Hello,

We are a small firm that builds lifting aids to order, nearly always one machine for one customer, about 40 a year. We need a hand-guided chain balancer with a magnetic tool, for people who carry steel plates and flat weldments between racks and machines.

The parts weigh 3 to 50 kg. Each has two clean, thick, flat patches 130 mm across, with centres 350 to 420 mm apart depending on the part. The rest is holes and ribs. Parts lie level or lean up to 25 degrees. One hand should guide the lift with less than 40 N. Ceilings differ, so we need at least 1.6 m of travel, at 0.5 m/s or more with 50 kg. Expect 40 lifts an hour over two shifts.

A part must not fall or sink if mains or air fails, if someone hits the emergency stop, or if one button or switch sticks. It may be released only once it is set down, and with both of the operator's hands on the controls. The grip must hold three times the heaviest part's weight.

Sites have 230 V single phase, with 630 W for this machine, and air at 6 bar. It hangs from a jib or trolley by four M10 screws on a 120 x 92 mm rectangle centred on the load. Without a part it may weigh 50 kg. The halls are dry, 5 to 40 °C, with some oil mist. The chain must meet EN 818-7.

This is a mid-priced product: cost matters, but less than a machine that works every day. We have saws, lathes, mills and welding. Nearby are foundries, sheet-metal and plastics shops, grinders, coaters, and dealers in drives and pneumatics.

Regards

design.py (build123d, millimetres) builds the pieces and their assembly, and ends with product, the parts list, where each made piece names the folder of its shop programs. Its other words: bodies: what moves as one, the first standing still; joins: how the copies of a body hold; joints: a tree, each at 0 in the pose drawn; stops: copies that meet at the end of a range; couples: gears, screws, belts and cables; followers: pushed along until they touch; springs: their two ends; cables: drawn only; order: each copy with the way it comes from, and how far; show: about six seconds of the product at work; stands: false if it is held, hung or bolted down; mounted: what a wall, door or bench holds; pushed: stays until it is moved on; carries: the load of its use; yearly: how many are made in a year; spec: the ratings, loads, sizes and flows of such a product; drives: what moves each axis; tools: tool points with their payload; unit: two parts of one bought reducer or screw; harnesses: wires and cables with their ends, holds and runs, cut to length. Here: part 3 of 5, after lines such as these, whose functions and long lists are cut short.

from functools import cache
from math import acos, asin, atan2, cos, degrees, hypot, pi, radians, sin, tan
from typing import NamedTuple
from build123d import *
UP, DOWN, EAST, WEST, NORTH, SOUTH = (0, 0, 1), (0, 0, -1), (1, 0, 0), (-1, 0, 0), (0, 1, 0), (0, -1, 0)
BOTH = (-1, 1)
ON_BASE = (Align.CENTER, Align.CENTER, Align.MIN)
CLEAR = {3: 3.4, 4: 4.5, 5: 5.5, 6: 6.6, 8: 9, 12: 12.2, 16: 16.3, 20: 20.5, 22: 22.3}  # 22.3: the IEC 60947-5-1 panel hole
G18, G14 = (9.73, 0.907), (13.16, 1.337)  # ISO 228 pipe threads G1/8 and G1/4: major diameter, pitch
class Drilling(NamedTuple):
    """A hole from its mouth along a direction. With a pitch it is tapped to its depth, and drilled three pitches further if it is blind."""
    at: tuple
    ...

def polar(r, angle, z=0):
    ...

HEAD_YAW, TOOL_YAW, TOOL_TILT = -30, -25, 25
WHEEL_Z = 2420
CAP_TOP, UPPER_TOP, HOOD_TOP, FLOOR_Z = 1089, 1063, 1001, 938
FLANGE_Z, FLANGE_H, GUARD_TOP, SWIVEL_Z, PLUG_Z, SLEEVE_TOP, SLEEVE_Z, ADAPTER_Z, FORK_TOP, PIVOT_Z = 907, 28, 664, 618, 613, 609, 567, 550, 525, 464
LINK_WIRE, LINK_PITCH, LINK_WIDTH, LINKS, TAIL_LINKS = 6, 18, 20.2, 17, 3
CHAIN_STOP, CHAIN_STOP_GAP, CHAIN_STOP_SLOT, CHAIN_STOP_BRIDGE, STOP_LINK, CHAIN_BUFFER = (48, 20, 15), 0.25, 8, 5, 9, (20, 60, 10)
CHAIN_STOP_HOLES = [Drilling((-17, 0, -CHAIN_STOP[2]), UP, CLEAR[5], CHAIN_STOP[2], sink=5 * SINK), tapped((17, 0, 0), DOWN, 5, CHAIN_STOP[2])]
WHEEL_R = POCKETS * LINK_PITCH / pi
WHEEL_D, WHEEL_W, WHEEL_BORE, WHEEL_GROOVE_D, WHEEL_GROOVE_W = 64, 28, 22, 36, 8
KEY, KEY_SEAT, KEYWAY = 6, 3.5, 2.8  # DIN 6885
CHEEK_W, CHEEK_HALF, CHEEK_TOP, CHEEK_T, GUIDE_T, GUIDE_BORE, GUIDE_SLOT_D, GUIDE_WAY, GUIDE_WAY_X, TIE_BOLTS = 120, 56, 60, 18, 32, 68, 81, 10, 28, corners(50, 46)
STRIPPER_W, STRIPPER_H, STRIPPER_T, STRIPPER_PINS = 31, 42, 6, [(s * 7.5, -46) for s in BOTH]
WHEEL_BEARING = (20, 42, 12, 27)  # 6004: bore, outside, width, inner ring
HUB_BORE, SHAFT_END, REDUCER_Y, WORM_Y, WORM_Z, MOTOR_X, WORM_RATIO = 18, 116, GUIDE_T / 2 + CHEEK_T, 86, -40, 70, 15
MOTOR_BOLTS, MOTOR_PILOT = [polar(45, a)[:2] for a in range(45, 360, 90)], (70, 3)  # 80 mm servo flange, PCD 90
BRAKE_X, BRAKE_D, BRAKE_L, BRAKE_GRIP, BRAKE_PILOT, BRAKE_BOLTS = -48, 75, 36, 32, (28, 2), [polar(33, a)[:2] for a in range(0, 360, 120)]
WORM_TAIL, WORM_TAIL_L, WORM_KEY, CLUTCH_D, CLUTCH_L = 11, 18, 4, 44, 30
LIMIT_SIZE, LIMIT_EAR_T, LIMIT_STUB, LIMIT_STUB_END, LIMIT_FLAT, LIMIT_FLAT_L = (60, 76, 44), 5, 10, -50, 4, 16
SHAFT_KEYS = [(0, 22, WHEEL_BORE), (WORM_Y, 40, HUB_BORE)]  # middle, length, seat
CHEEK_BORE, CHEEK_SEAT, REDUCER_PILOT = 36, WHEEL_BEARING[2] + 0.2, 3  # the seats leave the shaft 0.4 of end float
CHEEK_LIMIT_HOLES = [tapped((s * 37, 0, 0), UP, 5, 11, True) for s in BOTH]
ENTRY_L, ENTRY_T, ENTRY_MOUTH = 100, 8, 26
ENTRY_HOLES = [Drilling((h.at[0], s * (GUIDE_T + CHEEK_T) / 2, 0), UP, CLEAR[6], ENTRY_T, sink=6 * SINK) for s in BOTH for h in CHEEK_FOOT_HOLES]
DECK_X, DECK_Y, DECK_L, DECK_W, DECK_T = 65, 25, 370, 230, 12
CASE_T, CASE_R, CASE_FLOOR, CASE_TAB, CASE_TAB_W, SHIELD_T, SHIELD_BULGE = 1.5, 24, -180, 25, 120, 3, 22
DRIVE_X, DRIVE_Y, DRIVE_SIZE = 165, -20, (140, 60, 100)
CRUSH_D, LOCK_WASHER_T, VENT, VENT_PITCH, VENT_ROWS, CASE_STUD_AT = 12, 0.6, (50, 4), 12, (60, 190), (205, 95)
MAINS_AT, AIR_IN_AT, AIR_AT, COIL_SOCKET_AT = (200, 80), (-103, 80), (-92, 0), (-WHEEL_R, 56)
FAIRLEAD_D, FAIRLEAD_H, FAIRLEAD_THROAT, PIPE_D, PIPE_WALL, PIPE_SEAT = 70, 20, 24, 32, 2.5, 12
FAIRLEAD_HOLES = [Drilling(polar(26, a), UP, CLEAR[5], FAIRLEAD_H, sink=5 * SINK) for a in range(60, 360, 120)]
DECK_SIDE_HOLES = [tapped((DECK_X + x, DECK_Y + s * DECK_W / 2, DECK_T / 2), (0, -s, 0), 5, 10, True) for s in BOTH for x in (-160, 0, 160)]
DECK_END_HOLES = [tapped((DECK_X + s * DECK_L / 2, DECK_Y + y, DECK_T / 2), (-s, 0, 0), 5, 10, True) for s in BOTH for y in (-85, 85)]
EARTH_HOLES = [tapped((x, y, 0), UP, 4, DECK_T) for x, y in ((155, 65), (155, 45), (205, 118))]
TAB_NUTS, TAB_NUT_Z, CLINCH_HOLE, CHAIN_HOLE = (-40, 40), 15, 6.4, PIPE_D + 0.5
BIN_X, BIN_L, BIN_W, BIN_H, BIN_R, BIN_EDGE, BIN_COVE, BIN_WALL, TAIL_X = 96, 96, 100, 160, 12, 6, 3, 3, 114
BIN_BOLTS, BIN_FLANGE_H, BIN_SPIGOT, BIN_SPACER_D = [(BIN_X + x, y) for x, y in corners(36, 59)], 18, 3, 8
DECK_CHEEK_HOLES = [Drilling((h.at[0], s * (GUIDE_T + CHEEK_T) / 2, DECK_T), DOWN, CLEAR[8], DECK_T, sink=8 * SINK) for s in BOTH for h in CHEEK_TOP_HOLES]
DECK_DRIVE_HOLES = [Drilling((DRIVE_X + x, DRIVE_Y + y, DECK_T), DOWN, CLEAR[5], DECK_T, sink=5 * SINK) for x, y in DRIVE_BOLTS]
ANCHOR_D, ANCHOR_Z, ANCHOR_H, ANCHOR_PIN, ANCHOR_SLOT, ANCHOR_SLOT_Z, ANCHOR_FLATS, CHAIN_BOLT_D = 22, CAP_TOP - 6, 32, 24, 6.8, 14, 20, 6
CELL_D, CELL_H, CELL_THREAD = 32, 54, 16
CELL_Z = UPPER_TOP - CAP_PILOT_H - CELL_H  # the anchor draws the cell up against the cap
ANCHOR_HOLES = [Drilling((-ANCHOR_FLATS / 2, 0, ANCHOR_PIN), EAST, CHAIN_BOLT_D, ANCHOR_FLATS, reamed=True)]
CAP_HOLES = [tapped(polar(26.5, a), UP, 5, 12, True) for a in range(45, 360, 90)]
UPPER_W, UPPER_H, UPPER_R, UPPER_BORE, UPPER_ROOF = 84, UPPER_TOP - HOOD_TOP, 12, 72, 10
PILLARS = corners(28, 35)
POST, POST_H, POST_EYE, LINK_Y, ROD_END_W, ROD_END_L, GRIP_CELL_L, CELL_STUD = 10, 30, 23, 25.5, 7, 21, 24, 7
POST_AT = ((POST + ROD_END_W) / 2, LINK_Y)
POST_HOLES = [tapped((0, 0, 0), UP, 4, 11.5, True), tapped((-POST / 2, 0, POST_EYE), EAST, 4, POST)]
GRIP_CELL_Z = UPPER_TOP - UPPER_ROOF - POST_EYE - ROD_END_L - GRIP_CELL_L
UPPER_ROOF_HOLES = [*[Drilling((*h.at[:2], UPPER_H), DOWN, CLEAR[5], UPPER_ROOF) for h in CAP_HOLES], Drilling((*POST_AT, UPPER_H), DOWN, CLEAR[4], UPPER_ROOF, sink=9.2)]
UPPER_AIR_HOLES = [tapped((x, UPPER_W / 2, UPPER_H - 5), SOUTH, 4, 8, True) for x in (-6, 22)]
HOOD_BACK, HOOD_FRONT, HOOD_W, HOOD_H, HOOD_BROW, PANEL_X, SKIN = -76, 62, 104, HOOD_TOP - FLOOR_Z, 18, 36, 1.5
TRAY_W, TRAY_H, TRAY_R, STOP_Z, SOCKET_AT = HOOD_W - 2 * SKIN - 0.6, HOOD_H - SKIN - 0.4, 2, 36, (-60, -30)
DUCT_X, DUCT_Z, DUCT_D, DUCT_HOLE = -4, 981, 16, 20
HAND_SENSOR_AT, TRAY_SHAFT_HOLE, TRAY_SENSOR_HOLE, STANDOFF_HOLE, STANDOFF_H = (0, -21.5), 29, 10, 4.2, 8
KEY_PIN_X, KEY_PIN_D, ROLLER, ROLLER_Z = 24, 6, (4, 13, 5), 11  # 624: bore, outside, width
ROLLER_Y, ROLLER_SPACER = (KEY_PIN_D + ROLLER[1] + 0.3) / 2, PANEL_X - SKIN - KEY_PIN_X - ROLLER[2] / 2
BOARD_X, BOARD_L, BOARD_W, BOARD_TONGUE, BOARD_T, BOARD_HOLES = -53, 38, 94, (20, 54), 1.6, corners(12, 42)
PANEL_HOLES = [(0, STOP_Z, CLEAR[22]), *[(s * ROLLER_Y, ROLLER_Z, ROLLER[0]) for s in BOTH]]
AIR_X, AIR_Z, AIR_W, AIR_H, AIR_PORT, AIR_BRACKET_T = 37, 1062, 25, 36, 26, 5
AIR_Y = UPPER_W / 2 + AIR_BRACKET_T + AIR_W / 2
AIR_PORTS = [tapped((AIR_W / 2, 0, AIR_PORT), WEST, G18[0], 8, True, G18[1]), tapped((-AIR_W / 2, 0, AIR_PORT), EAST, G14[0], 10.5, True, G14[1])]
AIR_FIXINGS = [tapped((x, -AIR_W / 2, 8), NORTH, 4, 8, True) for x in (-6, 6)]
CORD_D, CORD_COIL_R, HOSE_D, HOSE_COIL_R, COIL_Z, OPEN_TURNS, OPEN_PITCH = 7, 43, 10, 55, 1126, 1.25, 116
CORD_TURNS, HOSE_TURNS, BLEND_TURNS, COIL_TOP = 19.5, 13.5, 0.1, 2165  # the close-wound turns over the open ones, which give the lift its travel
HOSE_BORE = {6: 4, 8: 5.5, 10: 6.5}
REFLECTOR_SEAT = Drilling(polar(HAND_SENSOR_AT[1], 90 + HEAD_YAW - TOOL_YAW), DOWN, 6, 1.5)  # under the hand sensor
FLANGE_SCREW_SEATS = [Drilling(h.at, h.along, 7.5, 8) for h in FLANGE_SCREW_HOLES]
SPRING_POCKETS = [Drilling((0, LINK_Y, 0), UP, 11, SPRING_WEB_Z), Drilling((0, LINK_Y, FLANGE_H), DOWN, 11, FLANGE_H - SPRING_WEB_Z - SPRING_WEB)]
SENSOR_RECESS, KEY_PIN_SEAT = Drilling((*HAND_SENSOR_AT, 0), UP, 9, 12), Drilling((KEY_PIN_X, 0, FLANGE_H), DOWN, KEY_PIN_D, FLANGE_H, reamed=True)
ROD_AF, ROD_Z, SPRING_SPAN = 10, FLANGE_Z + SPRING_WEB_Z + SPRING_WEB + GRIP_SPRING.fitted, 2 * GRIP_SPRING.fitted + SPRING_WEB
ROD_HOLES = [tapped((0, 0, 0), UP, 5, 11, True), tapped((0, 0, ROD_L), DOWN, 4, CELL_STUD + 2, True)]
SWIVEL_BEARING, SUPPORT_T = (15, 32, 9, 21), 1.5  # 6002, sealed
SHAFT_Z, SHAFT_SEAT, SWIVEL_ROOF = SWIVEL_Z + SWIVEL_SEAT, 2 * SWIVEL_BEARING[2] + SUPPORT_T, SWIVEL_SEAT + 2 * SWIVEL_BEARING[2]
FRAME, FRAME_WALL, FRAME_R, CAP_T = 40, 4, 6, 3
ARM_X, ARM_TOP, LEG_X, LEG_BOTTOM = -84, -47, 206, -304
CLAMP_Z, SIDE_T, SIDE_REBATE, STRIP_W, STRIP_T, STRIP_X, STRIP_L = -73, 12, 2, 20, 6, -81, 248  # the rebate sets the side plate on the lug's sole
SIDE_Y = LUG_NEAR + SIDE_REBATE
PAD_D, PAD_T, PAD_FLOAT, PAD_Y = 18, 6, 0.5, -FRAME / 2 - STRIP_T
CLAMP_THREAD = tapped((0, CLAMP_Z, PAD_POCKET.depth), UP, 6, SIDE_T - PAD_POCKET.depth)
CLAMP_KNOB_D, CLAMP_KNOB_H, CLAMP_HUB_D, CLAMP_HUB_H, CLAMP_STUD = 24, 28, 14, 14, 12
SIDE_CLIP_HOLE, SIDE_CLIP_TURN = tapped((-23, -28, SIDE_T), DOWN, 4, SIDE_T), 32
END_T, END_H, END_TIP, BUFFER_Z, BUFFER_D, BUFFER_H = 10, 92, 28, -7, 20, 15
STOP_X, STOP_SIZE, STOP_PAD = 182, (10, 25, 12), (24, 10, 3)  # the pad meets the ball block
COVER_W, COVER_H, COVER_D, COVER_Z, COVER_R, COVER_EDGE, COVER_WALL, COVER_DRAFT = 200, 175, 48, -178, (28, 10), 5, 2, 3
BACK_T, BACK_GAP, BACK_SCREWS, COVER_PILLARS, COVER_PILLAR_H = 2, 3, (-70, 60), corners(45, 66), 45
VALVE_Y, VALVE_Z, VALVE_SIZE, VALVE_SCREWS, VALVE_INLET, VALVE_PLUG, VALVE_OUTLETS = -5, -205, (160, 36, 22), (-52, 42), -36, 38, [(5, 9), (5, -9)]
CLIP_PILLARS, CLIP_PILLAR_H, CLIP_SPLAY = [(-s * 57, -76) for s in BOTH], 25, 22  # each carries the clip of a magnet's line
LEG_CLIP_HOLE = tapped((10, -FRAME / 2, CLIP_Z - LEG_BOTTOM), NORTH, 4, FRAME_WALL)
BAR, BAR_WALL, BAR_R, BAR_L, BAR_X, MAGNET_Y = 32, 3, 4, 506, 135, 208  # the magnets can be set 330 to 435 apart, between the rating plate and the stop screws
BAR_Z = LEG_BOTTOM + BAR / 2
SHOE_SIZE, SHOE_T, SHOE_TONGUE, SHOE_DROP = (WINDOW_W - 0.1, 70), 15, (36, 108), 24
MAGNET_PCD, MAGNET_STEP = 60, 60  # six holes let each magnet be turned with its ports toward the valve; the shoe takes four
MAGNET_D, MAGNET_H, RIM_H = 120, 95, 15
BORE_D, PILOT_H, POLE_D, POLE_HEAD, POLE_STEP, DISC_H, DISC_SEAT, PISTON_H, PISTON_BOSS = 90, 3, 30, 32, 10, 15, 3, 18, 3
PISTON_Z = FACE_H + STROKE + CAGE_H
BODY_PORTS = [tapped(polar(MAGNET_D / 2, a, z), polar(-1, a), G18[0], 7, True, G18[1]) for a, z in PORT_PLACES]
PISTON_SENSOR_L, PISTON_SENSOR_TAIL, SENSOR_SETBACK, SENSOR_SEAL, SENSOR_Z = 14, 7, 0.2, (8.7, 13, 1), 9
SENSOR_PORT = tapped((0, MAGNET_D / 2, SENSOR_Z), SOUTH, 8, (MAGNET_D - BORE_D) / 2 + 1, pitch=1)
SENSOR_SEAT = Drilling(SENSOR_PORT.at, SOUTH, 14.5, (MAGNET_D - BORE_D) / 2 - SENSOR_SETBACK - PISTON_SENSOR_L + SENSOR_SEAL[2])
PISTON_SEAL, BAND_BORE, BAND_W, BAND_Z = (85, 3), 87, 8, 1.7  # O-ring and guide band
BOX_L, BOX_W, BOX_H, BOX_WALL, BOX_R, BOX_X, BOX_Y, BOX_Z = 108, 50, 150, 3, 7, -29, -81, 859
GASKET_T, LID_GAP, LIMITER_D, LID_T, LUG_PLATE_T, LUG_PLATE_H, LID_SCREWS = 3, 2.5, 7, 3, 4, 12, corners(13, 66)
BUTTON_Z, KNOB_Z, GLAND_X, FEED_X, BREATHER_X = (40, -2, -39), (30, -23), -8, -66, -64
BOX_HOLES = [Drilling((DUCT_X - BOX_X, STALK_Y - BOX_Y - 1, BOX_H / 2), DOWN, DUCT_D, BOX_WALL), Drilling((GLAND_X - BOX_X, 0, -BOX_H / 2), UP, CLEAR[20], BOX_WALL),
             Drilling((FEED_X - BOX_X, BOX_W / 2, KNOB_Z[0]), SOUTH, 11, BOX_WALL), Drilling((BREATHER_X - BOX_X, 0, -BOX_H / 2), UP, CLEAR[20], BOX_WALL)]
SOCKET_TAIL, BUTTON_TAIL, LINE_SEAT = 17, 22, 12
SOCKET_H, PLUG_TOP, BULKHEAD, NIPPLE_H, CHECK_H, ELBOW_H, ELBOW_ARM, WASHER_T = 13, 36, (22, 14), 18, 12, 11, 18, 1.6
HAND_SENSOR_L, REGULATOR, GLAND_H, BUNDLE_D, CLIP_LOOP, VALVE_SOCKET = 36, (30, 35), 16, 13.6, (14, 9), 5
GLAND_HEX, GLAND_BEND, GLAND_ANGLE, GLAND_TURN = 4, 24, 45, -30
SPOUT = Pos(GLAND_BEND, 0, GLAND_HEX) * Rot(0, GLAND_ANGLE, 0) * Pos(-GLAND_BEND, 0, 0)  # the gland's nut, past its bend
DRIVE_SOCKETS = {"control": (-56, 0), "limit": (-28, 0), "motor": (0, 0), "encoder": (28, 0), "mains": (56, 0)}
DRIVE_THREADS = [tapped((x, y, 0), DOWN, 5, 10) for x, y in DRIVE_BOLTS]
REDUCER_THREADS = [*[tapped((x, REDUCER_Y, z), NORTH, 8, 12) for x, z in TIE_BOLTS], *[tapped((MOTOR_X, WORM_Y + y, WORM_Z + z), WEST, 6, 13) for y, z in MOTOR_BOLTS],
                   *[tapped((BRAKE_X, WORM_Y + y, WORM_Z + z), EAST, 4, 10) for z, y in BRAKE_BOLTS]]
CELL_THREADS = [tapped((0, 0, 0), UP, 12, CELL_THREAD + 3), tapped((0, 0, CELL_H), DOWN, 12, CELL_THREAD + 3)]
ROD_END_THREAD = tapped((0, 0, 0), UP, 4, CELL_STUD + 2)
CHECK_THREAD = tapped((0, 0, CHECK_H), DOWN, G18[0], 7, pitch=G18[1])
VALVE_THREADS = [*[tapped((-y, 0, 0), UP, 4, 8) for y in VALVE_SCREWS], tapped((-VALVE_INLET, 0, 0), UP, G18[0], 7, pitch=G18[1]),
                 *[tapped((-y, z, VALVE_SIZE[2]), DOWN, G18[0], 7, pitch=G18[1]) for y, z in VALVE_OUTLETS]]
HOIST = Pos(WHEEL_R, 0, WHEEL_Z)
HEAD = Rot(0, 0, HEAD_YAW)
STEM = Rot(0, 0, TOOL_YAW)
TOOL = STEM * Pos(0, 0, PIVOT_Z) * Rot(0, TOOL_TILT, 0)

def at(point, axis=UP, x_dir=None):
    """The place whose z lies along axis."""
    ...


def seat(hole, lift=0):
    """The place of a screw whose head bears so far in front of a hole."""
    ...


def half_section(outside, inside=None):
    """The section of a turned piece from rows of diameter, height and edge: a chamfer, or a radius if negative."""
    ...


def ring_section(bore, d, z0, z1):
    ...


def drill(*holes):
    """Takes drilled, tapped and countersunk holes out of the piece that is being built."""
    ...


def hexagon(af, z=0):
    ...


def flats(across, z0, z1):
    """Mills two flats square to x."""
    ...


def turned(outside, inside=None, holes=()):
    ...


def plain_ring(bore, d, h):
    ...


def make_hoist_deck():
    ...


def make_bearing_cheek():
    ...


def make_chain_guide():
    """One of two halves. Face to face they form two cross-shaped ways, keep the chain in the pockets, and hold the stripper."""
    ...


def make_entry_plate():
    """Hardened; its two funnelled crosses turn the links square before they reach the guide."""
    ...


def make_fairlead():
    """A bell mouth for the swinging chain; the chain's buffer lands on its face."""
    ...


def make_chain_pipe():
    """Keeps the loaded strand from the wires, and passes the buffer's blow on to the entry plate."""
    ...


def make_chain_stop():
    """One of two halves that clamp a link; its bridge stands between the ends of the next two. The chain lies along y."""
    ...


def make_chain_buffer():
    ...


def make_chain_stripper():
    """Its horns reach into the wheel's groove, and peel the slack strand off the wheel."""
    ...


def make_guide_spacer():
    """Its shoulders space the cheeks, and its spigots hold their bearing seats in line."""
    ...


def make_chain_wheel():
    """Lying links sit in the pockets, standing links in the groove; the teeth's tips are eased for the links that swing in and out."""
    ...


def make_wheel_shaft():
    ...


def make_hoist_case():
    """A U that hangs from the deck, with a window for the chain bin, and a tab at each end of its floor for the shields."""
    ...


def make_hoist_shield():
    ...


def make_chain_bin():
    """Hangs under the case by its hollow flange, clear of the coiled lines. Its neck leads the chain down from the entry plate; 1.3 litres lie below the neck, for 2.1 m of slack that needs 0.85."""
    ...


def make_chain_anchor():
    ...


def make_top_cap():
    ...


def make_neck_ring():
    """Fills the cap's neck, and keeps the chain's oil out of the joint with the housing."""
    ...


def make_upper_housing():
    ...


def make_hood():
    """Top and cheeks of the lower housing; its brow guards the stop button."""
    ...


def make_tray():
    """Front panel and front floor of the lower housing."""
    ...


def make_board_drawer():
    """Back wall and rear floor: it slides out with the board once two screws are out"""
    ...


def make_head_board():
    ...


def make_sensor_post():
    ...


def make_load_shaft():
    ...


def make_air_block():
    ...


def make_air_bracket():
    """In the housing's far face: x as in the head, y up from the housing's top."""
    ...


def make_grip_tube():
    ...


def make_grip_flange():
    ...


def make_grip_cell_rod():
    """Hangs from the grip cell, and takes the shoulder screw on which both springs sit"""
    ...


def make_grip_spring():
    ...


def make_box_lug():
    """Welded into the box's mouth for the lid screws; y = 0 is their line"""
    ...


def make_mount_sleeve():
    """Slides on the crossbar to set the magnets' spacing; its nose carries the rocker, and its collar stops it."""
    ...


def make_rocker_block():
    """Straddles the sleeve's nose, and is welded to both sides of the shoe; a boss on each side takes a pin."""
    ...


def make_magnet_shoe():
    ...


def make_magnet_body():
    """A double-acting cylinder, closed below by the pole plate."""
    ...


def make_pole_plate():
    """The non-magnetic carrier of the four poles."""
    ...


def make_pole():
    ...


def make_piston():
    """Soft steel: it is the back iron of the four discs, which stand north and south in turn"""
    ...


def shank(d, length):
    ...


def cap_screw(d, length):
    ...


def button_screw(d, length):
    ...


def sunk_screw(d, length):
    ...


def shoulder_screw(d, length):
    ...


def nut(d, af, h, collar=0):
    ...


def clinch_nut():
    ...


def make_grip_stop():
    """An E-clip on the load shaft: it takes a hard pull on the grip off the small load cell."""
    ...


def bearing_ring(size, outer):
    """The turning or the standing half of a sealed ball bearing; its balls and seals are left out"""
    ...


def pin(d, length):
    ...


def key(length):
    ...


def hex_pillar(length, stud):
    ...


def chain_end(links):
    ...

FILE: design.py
def make_guide_band():
    with BuildPart() as band:
        revolve(ring_section(BAND_BORE, BORE_D - 0.08, BAND_Z, BAND_Z + BAND_W), Axis.Z)
        Box(BORE_D, 2, PISTON_H, align=(Align.MIN, Align.CENTER, Align.MIN), mode=Mode.SUBTRACT)
    return band.part


# ==== Bought units

def make_reducer_case():
    """In the hoist's frame"""
    worm_axis = at((0, WORM_Y, WORM_Z), EAST, NORTH)
    with BuildPart() as case:
        with BuildSketch(Plane.XZ.offset(-REDUCER_Y)):
            RectangleRounded(CHEEK_W, 2 * CHEEK_HALF, 8)
        extrude(amount=-12)
        with Locations(at((0, REDUCER_Y, 0), SOUTH)):
            Cylinder(CHEEK_BORE / 2 - 0.02, REDUCER_PILOT, align=ON_BASE)
        with BuildSketch(Plane.XZ.offset(-WORM_Y)):
            with Locations((0, -12)):
                RectangleRounded(80, 112, 14)
        extrude(amount=40, both=True)
        revolve(worm_axis * half_section([(52, 38), (62, MOTOR_X - 12)]), Axis((0, WORM_Y, WORM_Z), EAST))
        with BuildSketch(Plane(worm_axis).offset(MOTOR_X)):
            RectangleRounded(80, 80, 6)
        extrude(amount=-13)
        revolve(worm_axis * half_section([(BRAKE_PILOT[0], BRAKE_X - BRAKE_PILOT[1], 0.5), (BRAKE_PILOT[0], BRAKE_X), (BRAKE_D, BRAKE_X), (BRAKE_D, BRAKE_X + 12)]), Axis((0, WORM_Y, WORM_Z), EAST))
        drill(Drilling((0, WORM_Y, WORM_Z), WEST, WORM_TAIL + 0.1, BRAKE_PILOT[1] - BRAKE_X), Drilling((MOTOR_X, WORM_Y, WORM_Z), WEST, CLUTCH_D + 1, CLUTCH_L + 0.5))
        drill(Drilling((0, REDUCER_Y - REDUCER_PILOT, 0), NORTH, 30.1, 100), Drilling((0, WORM_Y - 10.1, 0), NORTH, 62, 20.2), Drilling((-35.1, WORM_Y, WORM_Z), EAST, 19.1, 70), Drilling((MOTOR_X, WORM_Y, WORM_Z), WEST, 29, 40.1))
        drill(*REDUCER_THREADS, Drilling((MOTOR_X, WORM_Y, WORM_Z), WEST, MOTOR_PILOT[0] + 0.04, MOTOR_PILOT[1] + 0.5))
    return case.part


def make_reducer_hub():
    """The worm wheel, solid with its hollow shaft."""
    with BuildPart() as hub:
        revolve(half_section([(30, WORM_Y - 39), (30, WORM_Y - 10), (60, WORM_Y - 10), (60, WORM_Y + 10), (30, WORM_Y + 10), (30, WORM_Y + 39)]), Axis.Z)
        Hole(HUB_BORE / 2, 200)
        Box(HUB_BORE / 2 + KEYWAY, KEY, 300, align=(Align.MIN, Align.CENTER, Align.CENTER), mode=Mode.SUBTRACT)
    return hub.part


def make_reducer_worm():
    """Along z from the motor's flange: the slip clutch that takes the motor's shaft, the worm, and its keyed tail for the brake."""
    nose, tail = -MOTOR_PILOT[1] - 0.2, BRAKE_X - MOTOR_X - WORM_TAIL_L
    with BuildPart() as worm:
        revolve(half_section([(WORM_TAIL, tail, 0.5), (WORM_TAIL, -105), (19, -105), (19, -40), (28, -40), (28, -CLUTCH_L), (CLUTCH_D, -CLUTCH_L), (CLUTCH_D, nose)], [(0, -36), (19, -36), (19, nose)]), Axis.Z)
        Box(12.3, KEY, 36, align=(Align.MIN, Align.CENTER, Align.MAX), mode=Mode.SUBTRACT)
        with Locations((0, 0, tail + 2)):
            Box(WORM_TAIL / 2 + 1.5, WORM_KEY, 12, align=(Align.MIN, Align.CENTER, Align.MIN))
    return worm.part


def make_brake_body():
    """Friction flange, armature, springs and coil."""
    with BuildPart() as body:
        revolve(half_section([(BRAKE_D, 0, 0.5), (BRAKE_D, BRAKE_L, 0.5)], [(BRAKE_PILOT[0] + 0.04, 0, 0.5), (BRAKE_PILOT[0] + 0.04, 4.9), (57, 4.9), (57, 10.1), (24, 10.1), (24, BRAKE_L)]), Axis.Z)
        with Locations(*[(x, y, BRAKE_L) for x, y in BRAKE_BOLTS]):
            CounterBoreHole(CLEAR[4] / 2, 3.75, BRAKE_L - BRAKE_GRIP)
    return body.part


def make_brake_disc():
    with BuildPart() as disc:
        revolve(half_section([(22, 3), (22, 5), (56, 5), (56, 10), (22, 10), (22, WORM_TAIL_L)], [(WORM_TAIL, 3, 0.5), (WORM_TAIL, WORM_TAIL_L)]), Axis.Z)
        Box(WORM_TAIL / 2 + 1.8, WORM_KEY, WORM_TAIL_L, align=(Align.MIN, Align.CENTER, Align.MIN), mode=Mode.SUBTRACT)
    return disc.part


def make_motor_stator():
    """Flange, stator and encoder, in that order."""
    with BuildPart() as stator:
        with BuildSketch():
            RectangleRounded(80, 80, 6)
            with Locations(*MOTOR_BOLTS):
                Circle(CLEAR[6] / 2, mode=Mode.SUBTRACT)
        extrude(amount=8)
        with BuildSketch():
            RectangleRounded(80, 50, 4)
            RectangleRounded(50, 80, 4)
        extrude(amount=100)
        revolve(half_section([(76, 8), (76, 106, 2), (60, 106), (60, 130, -5)]), Axis.Z)
        Cylinder(MOTOR_PILOT[0] / 2, 2 * MOTOR_PILOT[1])
        revolve(half_section([(19.1, -MOTOR_PILOT[1]), (19.1, 19.9), (41, 19.9), (41, 90.1), (15.1, 90.1), (15.1, 104.2), (8.1, 104.2), (8.1, 121)]), Axis.Z, mode=Mode.SUBTRACT)
    return stator.part


def make_motor_rotor():
    with BuildPart() as rotor:
        revolve(half_section([(19, -35, 1), (19, 20), (40, 20), (40, 90), (15, 90), (15, 104), (8, 104), (8, 120)]), Axis.Z)
        with Locations((0, 0, -5)):
            Box(12, KEY, 25, align=(Align.MIN, Align.CENTER, Align.MAX))
    return rotor.part


def make_servo_drive():
    """It hangs from its top face; its sockets look down."""
    length, width, height = DRIVE_SIZE
    with BuildPart() as drive:
        Box(*DRIVE_SIZE, align=(Align.CENTER, Align.CENTER, Align.MAX))
        with Locations((0, -width / 2, -height / 2)), GridLocations(10, 0, 11, 1):
            Box(6, 16, height - 30, mode=Mode.SUBTRACT)
        with Locations(*[(x, y, -height) for x, y in DRIVE_SOCKETS.values()]):
            Box(14, 42, 4)
        drill(*DRIVE_THREADS)
    return drive.part


def make_panel_socket():
    """M12 round connector (IEC 61076-2) in an M16 x 1.5 panel body."""
    with BuildPart() as socket:
        revolve(half_section([(16, -SOCKET_TAIL, 0.8), (16, 0), (12, 0), (12, SOCKET_H, 0.5)]), Axis.Z)
        extrude(hexagon(18), amount=3)
    return socket.part


def make_cable_plug():
    with BuildPart() as plug:
        revolve(half_section([(15, 4, 0.6), (15, 16, 0.6), (13, 16), (13, 18), (15, 18), (15, PLUG_TOP - 5), (10, PLUG_TOP)], [(12, 4), (12, SOCKET_H), (0, SOCKET_H)]), Axis.Z)
        drill(Drilling((0, 0, PLUG_TOP), DOWN, CORD_D, LINE_SEAT))
    return plug.part


def make_bulkhead():
    with BuildPart() as union:
        revolve(half_section([(16, -BULKHEAD[0], 0.8), (16, BULKHEAD[1], 1)]), Axis.Z)
        extrude(hexagon(19), amount=5)
        Hole(3.5)
        drill(Drilling((0, 0, BULKHEAD[1]), DOWN, HOSE_D, LINE_SEAT))
    return union.part


def coiled(d, bore, r, count, angle, left, tail, leaving, top):
    """A heat-set coil round the chain, set open at the head and close-wound above. Its lower tail is given in the head's frame; the upper one rises to the hoist."""
    pitch = (COIL_TOP - COIL_Z - (OPEN_TURNS + BLEND_TURNS / 2) * OPEN_PITCH) / (count + BLEND_TURNS / 2)
    onward = (-360 if left else 360) * (OPEN_TURNS + BLEND_TURNS)
    opened = Rot(0, 0, angle) * Helix(OPEN_PITCH, OPEN_TURNS * OPEN_PITCH, r, (0, 0, COIL_Z), lefthand=left)
    turns = Rot(0, 0, angle + onward) * Helix(pitch, count * pitch, r, (0, 0, COIL_TOP - count * pitch), lefthand=left)
    lower = Spline(*[(HEAD * Pos(*point)).position for point in tail], opened @ 0, tangents=[leaving, opened % 0])
    blend = Spline(opened @ 1, turns @ 0, tangents=[opened % 1, turns % 0])
    upper = Spline(turns @ 1, top, tangents=[turns % 1, UP])
    ends = [Line(lower @ 0 - Vector(leaving) * LINE_SEAT, lower @ 0), Line(top, Vector(top) + (0, 0, LINE_SEAT))]
    with BuildPart() as coil:
        for path in (ends[0], lower, opened, blend, turns, upper, ends[1]):
            with BuildSketch(Plane(path @ 0, z_dir=path % 0)):
                Circle(d / 2)
                if bore:
                    Circle(bore / 2, mode=Mode.SUBTRACT)
            sweep(path=path, is_frenet=path is opened or path is turns, clean=False)
    return coil.part


def make_coiled_cord():
    tail = [(*SOCKET_AT, HOOD_TOP + PLUG_TOP), (-UPPER_W / 2 - CORD_D, 0, CAP_TOP - 10)]
    return coiled(CORD_D, 0, CORD_COIL_R, CORD_TURNS, 80, True, tail, UP, (0, COIL_SOCKET_AT[1], WHEEL_Z + CASE_FLOOR - PLUG_TOP))


def make_coiled_hose():
    """Wound the other way, outside the cord, so that their turns cannot nest."""
    tail = [(AIR_X - AIR_W / 2 - NIPPLE_H, AIR_Y, AIR_Z + AIR_PORT), (-HOSE_COIL_R, 0, CAP_TOP + 8)]
    return coiled(HOSE_D, HOSE_BORE[HOSE_D], HOSE_COIL_R, HOSE_TURNS, 195, False, tail, polar(-1, HEAD_YAW), (WHEEL_R + AIR_AT[0], 0, WHEEL_Z + CASE_FLOOR - BULKHEAD[1]))


def make_weighing_cell():
    with BuildPart() as cell:
        revolve(half_section([(22, 0), (22, 8), (CELL_D, 8, 1), (CELL_D, CELL_H - 8, 1), (22, CELL_H - 8), (22, CELL_H)]), Axis.Z)
        for z in (0, CELL_H - 8):
            flats(19, z, z + 8)
        drill(*CELL_THREADS)
    return cell.part


def make_rod_end():
    """Its shank stands on z = 0."""
    with BuildPart() as rod_end:
        with Locations(at((0, 0, ROD_END_L), EAST)):
            Cylinder(7, 5.2)
            Cylinder(3.8, ROD_END_W)
        revolve(half_section([(7.5, 0), (7.5, ROD_END_L - 10), (5, ROD_END_L - 5)]), Axis.Z)
        drill(Drilling((-5, 0, ROD_END_L), EAST, 4.05, 10), ROD_END_THREAD)
    return rod_end.part


def make_grip_cell():
    return turned([*shank(4, CELL_STUD), (15, 0, 1), (15, GRIP_CELL_L, 1), (4, GRIP_CELL_L), (4, GRIP_CELL_L + CELL_STUD, 0.4)])


def make_limit_switch():
    """Gears, two cam switches and an absolute encoder in one case; its pilot enters the cheek."""
    with BuildPart() as case:
        with BuildSketch():
            RectangleRounded(*LIMIT_SIZE[:2], 8)
        extrude(amount=LIMIT_SIZE[2])
        with BuildSketch():
            SlotCenterToCenter(2 * CHEEK_LIMIT_HOLES[1].at[0], 14)
        extrude(amount=LIMIT_EAR_T)
        revolve(half_section([(CHEEK_BORE - 0.04, -REDUCER_PILOT, 0.5), (CHEEK_BORE - 0.04, 0)]), Axis.Z)
        drill(Drilling((0, 0, -REDUCER_PILOT), UP, 18.1, REDUCER_PILOT + 20), Drilling((0, 0, 19.9), UP, 25, 6.2), *[Drilling(h.at, UP, CLEAR[h.d], LIMIT_EAR_T) for h in CHEEK_LIMIT_HOLES])
    return case.part


def make_limit_switch_hub():
    """Its bore has a flat for the wheel shaft's stub."""
    with BuildPart() as hub:
        revolve(half_section([(18, 1), (18, 20), (24, 20), (24, 26)]), Axis.Z)
        with BuildSketch():
            Circle(LIMIT_STUB / 2)
            with Locations((LIMIT_FLAT + 0.02, 0)):
                Rectangle(LIMIT_STUB, LIMIT_STUB, align=(Align.MIN, Align.CENTER), mode=Mode.SUBTRACT)
        extrude(amount=LIMIT_FLAT_L + 2, mode=Mode.SUBTRACT)
    return hub.part


def make_piston_sensor():
    """Its hexagon seats on z = 0, which sets the depth of its face; its lead leaves at the top."""
    with BuildPart() as sensor:
        revolve(half_section([(SENSOR_PORT.d, -PISTON_SENSOR_L, 0.5), (SENSOR_PORT.d, PISTON_SENSOR_TAIL, 1)]), Axis.Z)
        extrude(hexagon(12), amount=5)
    return sensor.part


def make_stop_button():
    return turned([(21, -18), (21, -10), (22, -10), (22, 0), (29, 0), (29, 7, 1), (20, 7), (20, 11), (40, 11, 1), (40, 22, -7)])


def make_push_button():
    """Its cap lies below the guard ring."""
    return turned([(20, -BUTTON_TAIL), (20, -12), (22, -12), (22, 0), (29, 0), (29, 7, 1), (23, 7), (23, 3), (22, 3), (22, 5.5, -1)])


def make_lamp():
    return turned([(20, -BUTTON_TAIL), (20, -12), (22, -12), (22, 0), (29, 0), (29, 3), (26, 3), (26, 9, -4)])


def make_regulator():
    with BuildPart() as regulator:
        revolve(half_section([(22, -LID_T), (22, 7), (6, 7), (6, 20)]), Axis.Z)
        with BuildSketch(Plane.XY.offset(-LID_T)):
            RectangleRounded(REGULATOR[0], REGULATOR[0], 5)
        extrude(amount=-REGULATOR[1])
    return regulator.part


def make_trimmer():
    return turned([(26, -BUTTON_TAIL, 1), (26, -LID_T), (22, -LID_T), (22, 7), (6, 7), (6, 20)])


def make_knob():
    with BuildPart() as knob:
        revolve(half_section([(42, 0.5), (42, 6, 2), (33, 6), (33, 9), (29, 9), (28, 27, -3)], [(30, 0.5), (30, 7.5), (6, 7.5), (6, 20), (0, 20)]), Axis.Z)
        with Locations((0, 0, 11)), PolarLocations(15.5, 12):
            Cylinder(2, 17, align=ON_BASE, mode=Mode.SUBTRACT)
    return knob.part


def make_bundle_gland():
    """An elbow, which leads the tool line out toward the grip."""
    with BuildPart() as gland:
        revolve(half_section([(20, -10, 0.8), (20, GLAND_HEX)]), Axis.Z)
        extrude(hexagon(24), amount=GLAND_HEX)
        Hole(BUNDLE_D / 2)
        with BuildSketch(Plane.XY.offset(GLAND_HEX)):
            Circle(10)
            Circle(BUNDLE_D / 2, mode=Mode.SUBTRACT)
        revolve(axis=Axis((GLAND_BEND, 0, GLAND_HEX), NORTH), revolution_arc=GLAND_ANGLE)
        revolve(SPOUT * half_section([(22, 0), (22, GLAND_H, -3)], [(BUNDLE_D, 0), (BUNDLE_D, GLAND_H)]), SPOUT.z_axis)
    return gland.part


def make_breather():
    """Lets the regulator's relief air out of the sealed box."""
    with BuildPart() as breather:
        revolve(half_section([*shank(20, 9), (27, 0), (27, 5, 1)]), Axis.Z)
        extrude(hexagon(24), amount=9, both=True, mode=Mode.INTERSECT)
        drill(Drilling((0, 0, -9), UP, 12, 12.5), Drilling((0, -12, 2.5), NORTH, 1.5, 24))
    return breather.part


def grommet(bore, hole, wall):
    return turned([(hole - 0.5, -wall - 2), (hole + 1.6, -wall), (hole, -wall), (hole, 0), (hole + 4, 0), (hole + 4, 2, -1)], [(bore, -wall - 2), (bore, 2)])


def make_bundle_clip():
    """A cushioned P-clip; its loop lies along y, beside the screw."""
    with BuildPart() as clip:
        with BuildSketch(Plane.XZ):
            with Locations(CLIP_LOOP):
                Circle(CLIP_LOOP[1])
            with Locations((-6, 0)):
                Rectangle(CLIP_LOOP[0] + 6, 1.5, align=Align.MIN)
            with Locations(CLIP_LOOP):
                Circle(BUNDLE_D / 2, mode=Mode.SUBTRACT)
        extrude(amount=6, both=True)
        Hole(CLEAR[4] / 2)
    return clip.part


def make_hose_nipple():
    with BuildPart() as nipple:
        revolve(half_section([(G14[0], -8, 0.8), (G14[0], 0), (16, 0), (16, NIPPLE_H, 1)]), Axis.Z)
        extrude(hexagon(17), amount=7)
        Hole(3.5)
        drill(Drilling((0, 0, NIPPLE_H), DOWN, HOSE_D, LINE_SEAT))
    return nipple.part


def make_check_valve():
    with BuildPart() as valve:
        revolve(half_section(shank(G18[0], 6)), Axis.Z)
        extrude(hexagon(15), amount=CHECK_H)
        Hole(2)
        drill(CHECK_THREAD)
    return valve.part


def push_in(tube, arms):
    """A swivelling G1/8 elbow (one arm, along x) or tee (two)."""
    with BuildPart() as fitting:
        revolve(half_section([*shank(G18[0], 5.5), (tube + 4.5, 0), (tube + 4.5, ELBOW_H)]), Axis.Z)
        extrude(hexagon(13), amount=3.5)
        start = (-ELBOW_ARM if arms == 2 else -tube / 2 - 3.5, 0, ELBOW_H)
        with Locations(at(start, EAST)):
            Cylinder(tube / 2 + 2.75, ELBOW_ARM - start[0], align=ON_BASE)
        drill(Drilling((0, 0, -6), UP, 3.5, 6 + ELBOW_H), Drilling((ELBOW_ARM, 0, ELBOW_H), WEST, tube - 2, 2 * ELBOW_ARM if arms == 2 else ELBOW_ARM + 3))
    return fitting.part


def make_valve():
    """Spool body between two solenoids, with silencers and the socket on its side; air comes in from behind."""
    length, width, height = VALVE_SIZE
    with BuildPart() as valve:
        Box(length - 48, width, height, align=ON_BASE)
        Box(length, width - 8, height - 3, align=ON_BASE)
        with Locations(*[at((x - VALVE_OUTLETS[0][0], width / 2, height / 2), NORTH) for x in (-16, 16)]):
            Cone(6, 4, 16, align=ON_BASE)
        with Locations(at((-VALVE_PLUG, width / 2, height / 2), NORTH)):
            Cylinder(6, VALVE_SOCKET, align=ON_BASE)
        drill(*VALVE_THREADS)
    return valve.part


def make_clamp_knob():
    """Its stud's tip stands on z = 0."""
    shoulder, top = CLAMP_STUD + CLAMP_HUB_H, CLAMP_STUD + CLAMP_KNOB_H
    with BuildPart() as knob:
        revolve(half_section([(CLAMP_THREAD.d, 0, 0.6), (CLAMP_THREAD.d, CLAMP_STUD), (CLAMP_HUB_D, CLAMP_STUD, 0.5), (CLAMP_HUB_D, shoulder), (CLAMP_KNOB_D, shoulder + 3), (CLAMP_KNOB_D, top, -3)]), Axis.Z)
        with PolarLocations(CLAMP_KNOB_D / 2 + 1, 12):
            Cylinder(2, top, align=ON_BASE, mode=Mode.SUBTRACT)
    return knob.part


def make_buffer():
    return turned([*shank(6, END_T), (BUFFER_D, 0), (BUFFER_D, BUFFER_H, -2)])


# ==== Places

DECK, CASE = HOIST * Pos(0, 0, CHEEK_TOP), HOIST * Pos(DECK_X, DECK_Y, CASE_FLOOR)
AXLE, MOTOR, DRIVE = HOIST * at((0, 0, 0), NORTH, UP), HOIST * at((MOTOR_X, WORM_Y, WORM_Z), EAST, UP), DECK * Pos(DRIVE_X, DRIVE_Y)
SHIELDS = [CASE * at((s * DECK_L / 2, 0, 0), (s, 0, 0), (0, s, 0)) for s in BOTH]
BIN, CASE_STUD, FAIRLEAD = HOIST * Pos(0, 0, CASE_FLOOR), HOIST * Pos(*CASE_STUD_AT, CASE_FLOOR), HOIST * Pos(-WHEEL_R, 0, CASE_FLOOR - FAIRLEAD_H)
ENTRY, LIMIT, BRAKE = HOIST * Pos(0, 0, -CHEEK_HALF - ENTRY_T), HOIST * at((0, -REDUCER_Y, 0), SOUTH, EAST), HOIST * at((BRAKE_X, WORM_Y, WORM_Z), WEST, UP)
MAINS, AIR_IN = DECK * Pos(*MAINS_AT, DECK_T), DECK * Pos(*AIR_IN_AT, DECK_T)
COIL_SOCKET, AIR_OUT = HOIST * at((*COIL_SOCKET_AT, CASE_FLOOR), DOWN, EAST), HOIST * at((*AIR_AT, CASE_FLOOR), DOWN, EAST)
UPPER, TRAY, FLANGE = (HEAD * Pos(0, 0, z) for z in (HOOD_TOP, FLOOR_Z, FLANGE_Z))
ANCHOR, GRIP = at((0, 0, ANCHOR_Z), UP, NORTH), STEM * Pos(0, 0, GUARD_TOP)
FIRST_LINK, LAST_LINK = ANCHOR * Pos(0, 0, ANCHOR_PIN + (LINK_PITCH - CHAIN_BOLT_D) / 2), BIN * at((TAIL_X, 0, BIN_WALL - BIN_H + CHAIN_STOP[2] + CHAIN_STOP_GAP), WEST, UP)
BUFFER_LINK = FIRST_LINK * Pos(0, 0, STOP_LINK * LINK_PITCH) * Rot(0, 0, 90 * STOP_LINK)
CHAIN_STOPS = [link * at((s * CHAIN_STOP_GAP, 0, 0), (-s, 0, 0), (0, s, 0)) for link in (LAST_LINK, BUFFER_LINK) for s in BOTH]
HEAD_SOCKET, STOP_BUTTON, BOARD = UPPER * Pos(*SOCKET_AT), TRAY * at((PANEL_X, 0, STOP_Z), EAST, NORTH), TRAY * Pos(BOARD_X, 0, STANDOFF_H)
SENSOR_POST, GRIP_CELL, CELL_ROD = HEAD * at((*POST_AT, UPPER_TOP - UPPER_ROOF), DOWN, EAST), HEAD * Pos(0, LINK_Y, GRIP_CELL_Z), HEAD * Pos(0, LINK_Y, ROD_Z)
ROLLER_STUDS = [TRAY * at((PANEL_X, y, z), WEST, UP) for y, z, _ in PANEL_HOLES[1:]]

AIR_BLOCK = HEAD * Pos(AIR_X, AIR_Y, AIR_Z)
FEED_ELBOW = AIR_BLOCK * at((AIR_W / 2 + CHECK_H, 0, AIR_PORT), EAST, DOWN)
BOX = HEAD * Pos(BOX_X, BOX_Y, BOX_Z)
MOUTHS = [BOX * at((s * BOX_L / 2, 0, 0), (s, 0, 0), (0, s, 0)) for s in BOTH]
KNOBS = [MOUTHS[0] * Pos(0, z, LID_GAP + LID_T) for z in KNOB_Z]
BUTTONS = [MOUTHS[1] * Pos(0, z, LID_GAP + LID_T) for z in BUTTON_Z]
GLAND, BREATHER = BOX * at(BOX_HOLES[1].at, DOWN, polar(1, GLAND_TURN)), BOX * seat(BOX_HOLES[3])
SHAFT, SWIVEL, SLEEVE, FORK = STEM * Pos(0, 0, SHAFT_Z), STEM * Pos(0, 0, SWIVEL_Z), STEM * Pos(0, 0, SLEEVE_Z), STEM * Pos(0, 0, PIVOT_Z)
PLUG, ADAPTER = STEM * Pos(0, 0, PLUG_Z), STEM * Pos(0, 0, ADAPTER_Z)
ARM, LEG, CROSSBAR = TOOL * Pos(ARM_X, 0, ARM_TOP - FRAME / 2), TOOL * Pos(LEG_X + FRAME / 2, 0, LEG_BOTTOM), TOOL * Pos(BAR_X, 0, BAR_Z)
SIDE_PLATE, CLAMP = TOOL * at((0, SIDE_Y, 0), SOUTH, EAST), TOOL * at((0, PAD_Y, CLAMP_Z), SOUTH, EAST)
TRIM_STOP, BACK = TOOL * Pos(STOP_X + STOP_SIZE[0] / 2, 0, ARM_TOP), TOOL * at((LEG_X, 0, COVER_Z), WEST, SOUTH)
COVER = BACK * Pos(0, 0, BACK_T + COVER_PILLAR_H + COVER_WALL - COVER_D)
VALVE = BACK * Pos(-VALVE_Y, VALVE_Z - COVER_Z, BACK_T)
VALVE_ELBOW = VALVE * at((-VALVE_INLET, 0, 0), DOWN, NORTH)
TEES = [VALVE * Pos(-y, z, VALVE_SIZE[2]) for y, z in VALVE_OUTLETS]
CLIPS = [LEG * at(LEG_CLIP_HOLE.at, SOUTH, WEST), SIDE_PLATE * Pos(*SIDE_CLIP_HOLE.at) * Rot(0, 0, SIDE_CLIP_TURN),
         *[BACK * at((x, y, BACK_T + CLIP_PILLAR_H), UP, (x, 0, 0)) * Rot(0, 0, -s * CLIP_SPLAY) for s, (x, y) in zip(BOTH, CLIP_PILLARS)]]
MOUNTS = [CROSSBAR * at((0, s * MAGNET_Y, 0), (0, -s, 0), (s, 0, 0)) for s in BOTH]
SHOES = [CROSSBAR * Pos(0, s * MAGNET_Y, -SHOE_DROP - SHOE_T) for s in BOTH]
MAGNETS = [shoe * Pos(0, 0, -MAGNET_H) * Rot(0, 0, turn) for shoe, turn in zip(SHOES, (0, -MAGNET_STEP))]
PISTONS = [magnet * Pos(0, 0, PISTON_Z) for magnet in MAGNETS]
PISTON_SENSORS = [magnet * Pos(0, 0, RIM_H) * seat(SENSOR_SEAT, SENSOR_SEAL[2] - SENSOR_SEAT.depth) for magnet in MAGNETS]
MAGNET_ELBOWS = [magnet * Pos(0, 0, RIM_H) * at(h.at, -Vector(h.along), UP) for magnet in MAGNETS for h in BODY_PORTS]


def behind(place, thickness):
    """The place of a nut on the far side of a panel."""
    return place * at((0, 0, -thickness), DOWN, EAST)


if __name__ == "__main__":
    cheek, guide, chain_stop, shield, socket, bulkhead, knob = make_bearing_cheek(), make_chain_guide(), make_chain_stop(), make_hoist_shield(), make_panel_socket(), make_bulkhead(), make_knob()
    box_lug, sleeve, rocker, shoe, body, pole_plate, pole, piston, elbow = make_box_lug(), make_mount_sleeve(), make_rocker_block(), make_magnet_shoe(), make_magnet_body(), make_pole_plate(), make_pole(), make_piston(), push_in(6, 1)
    wheel_bearings = [AXLE * Pos(0, 0, z) for z in (-GUIDE_T / 2 - WHEEL_BEARING[2], GUIDE_T / 2)]
    swivel_bearings = [SHAFT * Pos(0, 0, z) for z in (0, SWIVEL_BEARING[2])]
    assembly = Compound(children=[
        DECK * make_hoist_deck(),  # Hoist deck-1
        *[HOIST * at((0, s * REDUCER_Y, 0), (0, -s, 0), (s, 0, 0)) * cheek for s in BOTH],  # Bearing cheek
        *[DECK * seat(h) * sunk_screw(8, 30) for h in DECK_CHEEK_HOLES],  # Cheek screw
        *[HOIST * at((0, s * GUIDE_T / 2, 0), (0, -s, 0), (s, 0, 0)) * guide for s in BOTH],  # Chain guide
        ENTRY * make_entry_plate(),  # Entry plate-1
        *[ENTRY * seat(h) * sunk_screw(6, 20) for h in ENTRY_HOLES],  # Entry screw
        *[HOIST * at((x, GUIDE_T / 2, z), SOUTH) * make_guide_spacer() for x, z in TIE_BOLTS],  # Guide spacer
        HOIST * at((0, STRIPPER_T / 2, 0), SOUTH, EAST) * make_chain_stripper(),  # Chain stripper-1
        *[HOIST * at((x, GUIDE_T / 2, z), SOUTH) * pin(5, GUIDE_T) for x, z in STRIPPER_PINS],  # Stripper pin
        AXLE * make_chain_wheel(),  # Chain wheel-1
        AXLE * make_wheel_shaft(),  # Wheel shaft-1
        AXLE * at((WHEEL_BORE / 2 - KEY_SEAT, 0, 0), EAST, UP) * key(SHAFT_KEYS[0][1]),  # Wheel key-1
        AXLE * at((HUB_BORE / 2 - KEY_SEAT, 0, WORM_Y), EAST, UP) * key(SHAFT_KEYS[1][1]),  # Hub key-1
        AXLE * Pos(0, 0, -GUIDE_T / 2) * plain_ring(WHEEL_BORE, 26, (GUIDE_T - WHEEL_W) / 2),  # Shim ring-1
        *[place * bearing_ring(WHEEL_BEARING, False) for place in wheel_bearings],  # Wheel bearing inner
        *[place * bearing_ring(WHEEL_BEARING, True) for place in wheel_bearings],  # Wheel bearing outer
        HOIST * make_reducer_case(),  # Reducer case-1
        AXLE * make_reducer_hub(),  # Reducer hub-1
        MOTOR * make_reducer_worm(),  # Reducer worm-1
        *[HOIST * at((x, -REDUCER_Y, z), SOUTH) * cap_screw(8, 80) for x, z in TIE_BOLTS],  # Tie bolt
        MOTOR * make_motor_stator(),  # Motor stator-1
        MOTOR * make_motor_rotor(),  # Motor rotor-1
        *[MOTOR * Pos(x, y, 8) * cap_screw(6, 20) for x, y in MOTOR_BOLTS],  # Motor screw
        BRAKE * make_brake_body(),  # Brake body-1
        BRAKE * make_brake_disc(),  # Brake disc-1
        *[BRAKE * Pos(x, y, BRAKE_GRIP) * cap_screw(4, 40) for x, y in BRAKE_BOLTS],  # Brake screw
        DRIVE * make_servo_drive(),  # Servo drive-1
        *[DECK * seat(h) * sunk_screw(5, 20) for h in DECK_DRIVE_HOLES],  # Drive screw
        *[DECK * seat(h, 1.5) * cap_screw(4, 10) for h in EARTH_HOLES],  # Earth screw
        *[place * plain_ring(4.3, 8, 0.5) for place in (*[DECK * seat(h, 1) for h in EARTH_HOLES], CASE_STUD * Pos(0, 0, CASE_T + 1))],  # Earth lock washer
        CASE_STUD * turned([(4, 0), (4, 10, 0.4)]),  # Earth stud-1
        CASE_STUD * Pos(0, 0, CASE_T + 1.5) * nut(4, 7, 3.2),  # Earth nut-1
        CASE * make_hoist_case(),  # Hoist case-1
        *[DECK * seat(h, t) * plain_ring(5.3, 10, LOCK_WASHER_T) for holes, t in ((DECK_SIDE_HOLES, CASE_T), (DECK_END_HOLES, SHIELD_T)) for h in holes],  # Cover lock washer
        *[DECK * seat(h, CASE_T + LOCK_WASHER_T) * button_screw(5, 10) for h in DECK_SIDE_HOLES],  # Case screw
        *[place * shield for place in SHIELDS],  # Hoist shield
        *[behind(place * Pos(y, TAB_NUT_Z), CASE_T) * clinch_nut() for place in SHIELDS for y in TAB_NUTS],  # Clinch nut
        *[place * Pos(y, TAB_NUT_Z, SHIELD_T) * button_screw(5, 10) for place in SHIELDS for y in TAB_NUTS],  # Shield screw
        *[DECK * seat(h, SHIELD_T + LOCK_WASHER_T) * button_screw(5, 10) for h in DECK_END_HOLES],  # Shield screw
        BIN * make_chain_bin(),  # Chain bin-1
        LAST_LINK * chain_end(TAIL_LINKS),  # Chain tail-1
        *[place * chain_stop for place in CHAIN_STOPS],  # Chain stop
        *[place * seat(CHAIN_STOP_HOLES[0]) * sunk_screw(5, 30) for place in CHAIN_STOPS],  # Chain stop screw
        BUFFER_LINK * Pos(0, 0, CHAIN_STOP[1] / 2) * make_chain_buffer(),  # Chain buffer-1
        FAIRLEAD * make_fairlead(),  # Fairlead-1
        *[FAIRLEAD * seat(h) * sunk_screw(5, 30) for h in FAIRLEAD_HOLES],  # Fairlead screw
        *[behind(FAIRLEAD * seat(h), FAIRLEAD_H + CASE_T) * nut(5, 8, 4.7, 1.5) for h in FAIRLEAD_HOLES],  # Fairlead nut
        FAIRLEAD * Pos(0, 0, PIPE_SEAT) * make_chain_pipe(),  # Chain pipe-1
        LIMIT * make_limit_switch(),  # Limit switch-1
        LIMIT * Rot(0, 0, 90) * make_limit_switch_hub(),  # Limit switch hub-1
        *[LIMIT * Pos(*h.at[:2], LIMIT_EAR_T) * cap_screw(5, 14) for h in CHEEK_LIMIT_HOLES],  # Limit screw
        *[behind(BIN * Pos(x, y), 0) * plain_ring(5.3, BIN_SPACER_D, BIN_FLANGE_H) for x, y in BIN_BOLTS],  # Bin spacer
        *[behind(BIN * Pos(x, y), BIN_FLANGE_H) * plain_ring(5.3, 10, 1) for x, y in BIN_BOLTS],  # Bin washer
        *[behind(BIN * Pos(x, y), BIN_FLANGE_H + 1) * button_screw(5, 25) for x, y in BIN_BOLTS],  # Bin screw
        *[BIN * Pos(x, y, CASE_T) * clinch_nut() for x, y in BIN_BOLTS],  # Clinch nut
        MAINS * socket,  # Mains inlet-1
        *[place * socket for place in (COIL_SOCKET, HEAD_SOCKET)],  # Signal socket
        *[place * bulkhead for place in (AIR_IN, AIR_OUT)],  # Bulkhead union
        *[behind(place, t) * nut(16, 19, 4) for place, t in ((MAINS, DECK_T), (AIR_IN, DECK_T), (COIL_SOCKET, CASE_T), (AIR_OUT, CASE_T), (HEAD_SOCKET, SKIN))],  # Panel nut
        FIRST_LINK * chain_end(LINKS),  # Load chain-1
        ANCHOR * make_chain_anchor(),  # Chain anchor-1
        ANCHOR * seat(ANCHOR_HOLES[0]) * shoulder_screw(CHAIN_BOLT_D, ANCHOR_FLATS),  # Chain bolt-1
        behind(ANCHOR * seat(ANCHOR_HOLES[0]), ANCHOR_FLATS) * nut(5, 8, 4.7, 1.5),  # Chain nut-1
        HEAD * Pos(0, 0, UPPER_TOP) * make_top_cap(),  # Top cap-1
        HEAD * Pos(0, 0, UPPER_TOP) * make_neck_ring(),  # Neck ring-1
        *[HEAD * Pos(0, 0, UPPER_TOP) * seat(h, UPPER_ROOF) * cap_screw(5, 20) for h in CAP_HOLES],  # Cap screw
        HEAD * Pos(0, 0, CELL_Z) * make_weighing_cell(),  # Weighing cell-1
        SHAFT * make_load_shaft(),  # Load shaft-1
        UPPER * make_upper_housing(),  # Upper housing-1
        TRAY * make_hood(),  # Hood-1
        TRAY * make_tray(),  # Tray-1
        TRAY * make_board_drawer(),  # Board drawer-1
        HEAD * at((DUCT_X, -HOOD_W / 2, DUCT_Z), SOUTH) * grommet(DUCT_D, DUCT_HOLE, SKIN),  # Duct grommet-1
        TRAY * make_grip_stop(),  # Grip stop-1
        *[TRAY * Pos(x, y, SKIN) * hex_pillar(HOOD_H - 2 * SKIN, 8) for x, y in PILLARS],  # Head pillar
        *[TRAY * at((x, y, 0), DOWN) * button_screw(4, 8) for x, y in PILLARS],  # Tray screw
        *[TRAY * Pos(BOARD_X + x, y) * plain_ring(3, STANDOFF_HOLE, STANDOFF_H) for x, y in BOARD_HOLES],  # Board standoff
        BOARD * make_head_board(),  # Head board-1
        *[BOARD * Pos(x, y, BOARD_T) * button_screw(3, 6) for x, y in BOARD_HOLES],  # Board screw
        STOP_BUTTON * make_stop_button(),  # Stop button-1
        *[place * make_cable_plug() for place in (HEAD_SOCKET, COIL_SOCKET)],  # Cable plug
        Location() * make_coiled_cord(),  # Coiled cord-1
        Location() * make_coiled_hose(),  # Coiled hose-1
        SENSOR_POST * make_sensor_post(),  # Sensor post-1
        UPPER * seat(UPPER_ROOF_HOLES[-1]) * sunk_screw(4, 20),  # Upper post screw-1
        GRIP_CELL * Pos(0, 0, GRIP_CELL_L) * make_rod_end(),  # Rod end-1
        GRIP_CELL * make_grip_cell(),  # Grip cell-1
        CELL_ROD * make_grip_cell_rod(),  # Grip cell rod-1
        *[FLANGE * seat(h, -h.depth) * make_grip_spring() for h in SPRING_POCKETS],  # Grip spring
        CELL_ROD * seat(ROD_HOLES[0], SPRING_SPAN) * shoulder_screw(6, SPRING_SPAN),  # Spring screw-1
        SENSOR_POST * seat(POST_HOLES[1], ROD_END_W) * cap_screw(4, 16),  # Rod end screw-1
        *[place * turned([(4, 0), (4, 20, 0.4)]) for place in ROLLER_STUDS],  # Roller stud
        *[place * Pos(0, 0, SKIN) * plain_ring(4.2, 6.5, ROLLER_SPACER) for place in ROLLER_STUDS],  # Roller spacer
        *[place * Pos(0, 0, SKIN + ROLLER_SPACER) * plain_ring(*ROLLER) for place in ROLLER_STUDS],  # Key roller
        *[place * Pos(0, 0, SKIN + ROLLER_SPACER + ROLLER[2]) * nut(4, 7, 3.2, 1.8) for place in ROLLER_STUDS],  # Roller nut
        FLANGE * seat(KEY_PIN_SEAT, -12) * pin(KEY_PIN_D, 30),  # Key pin-1
        HEAD * at((0, UPPER_W / 2 + AIR_BRACKET_T, UPPER_TOP), SOUTH, EAST) * make_air_bracket(),  # Air bracket-1
        AIR_BLOCK * make_air_block(),  # Air block-1
        *[AIR_BLOCK * seat(h, AIR_BRACKET_T) * button_screw(4, 12) for h in AIR_FIXINGS],  # Air block screw
        *[UPPER * seat(h, AIR_BRACKET_T) * button_screw(4, 12) for h in UPPER_AIR_HOLES],  # Air block screw
        AIR_BLOCK * seat(AIR_PORTS[1]) * make_hose_nipple(),  # Hose nipple-1
        AIR_BLOCK * seat(AIR_PORTS[0]) * make_check_valve(),  # Check valve-1
        *[place * elbow for place in (*MAGNET_ELBOWS, FEED_ELBOW)],  # Elbow
        FLANGE * make_grip_flange(),  # Grip flange-1
        *[FLANGE * seat(h, -h.depth) * cap_screw(4, 16) for h in FLANGE_SCREW_SEATS],  # Flange screw
        FLANGE * Pos(*HAND_SENSOR_AT, 1) * pin(8, HAND_SENSOR_L),  # Hand sensor-1
        GRIP * seat(REFLECTOR_SEAT) * turned([(REFLECTOR_SEAT.d + 0.1, -REFLECTOR_SEAT.depth, 0.3), (REFLECTOR_SEAT.d + 0.1, 0)]),  # Reflector-1
        GRIP * make_grip_tube(),  # Grip tube-1
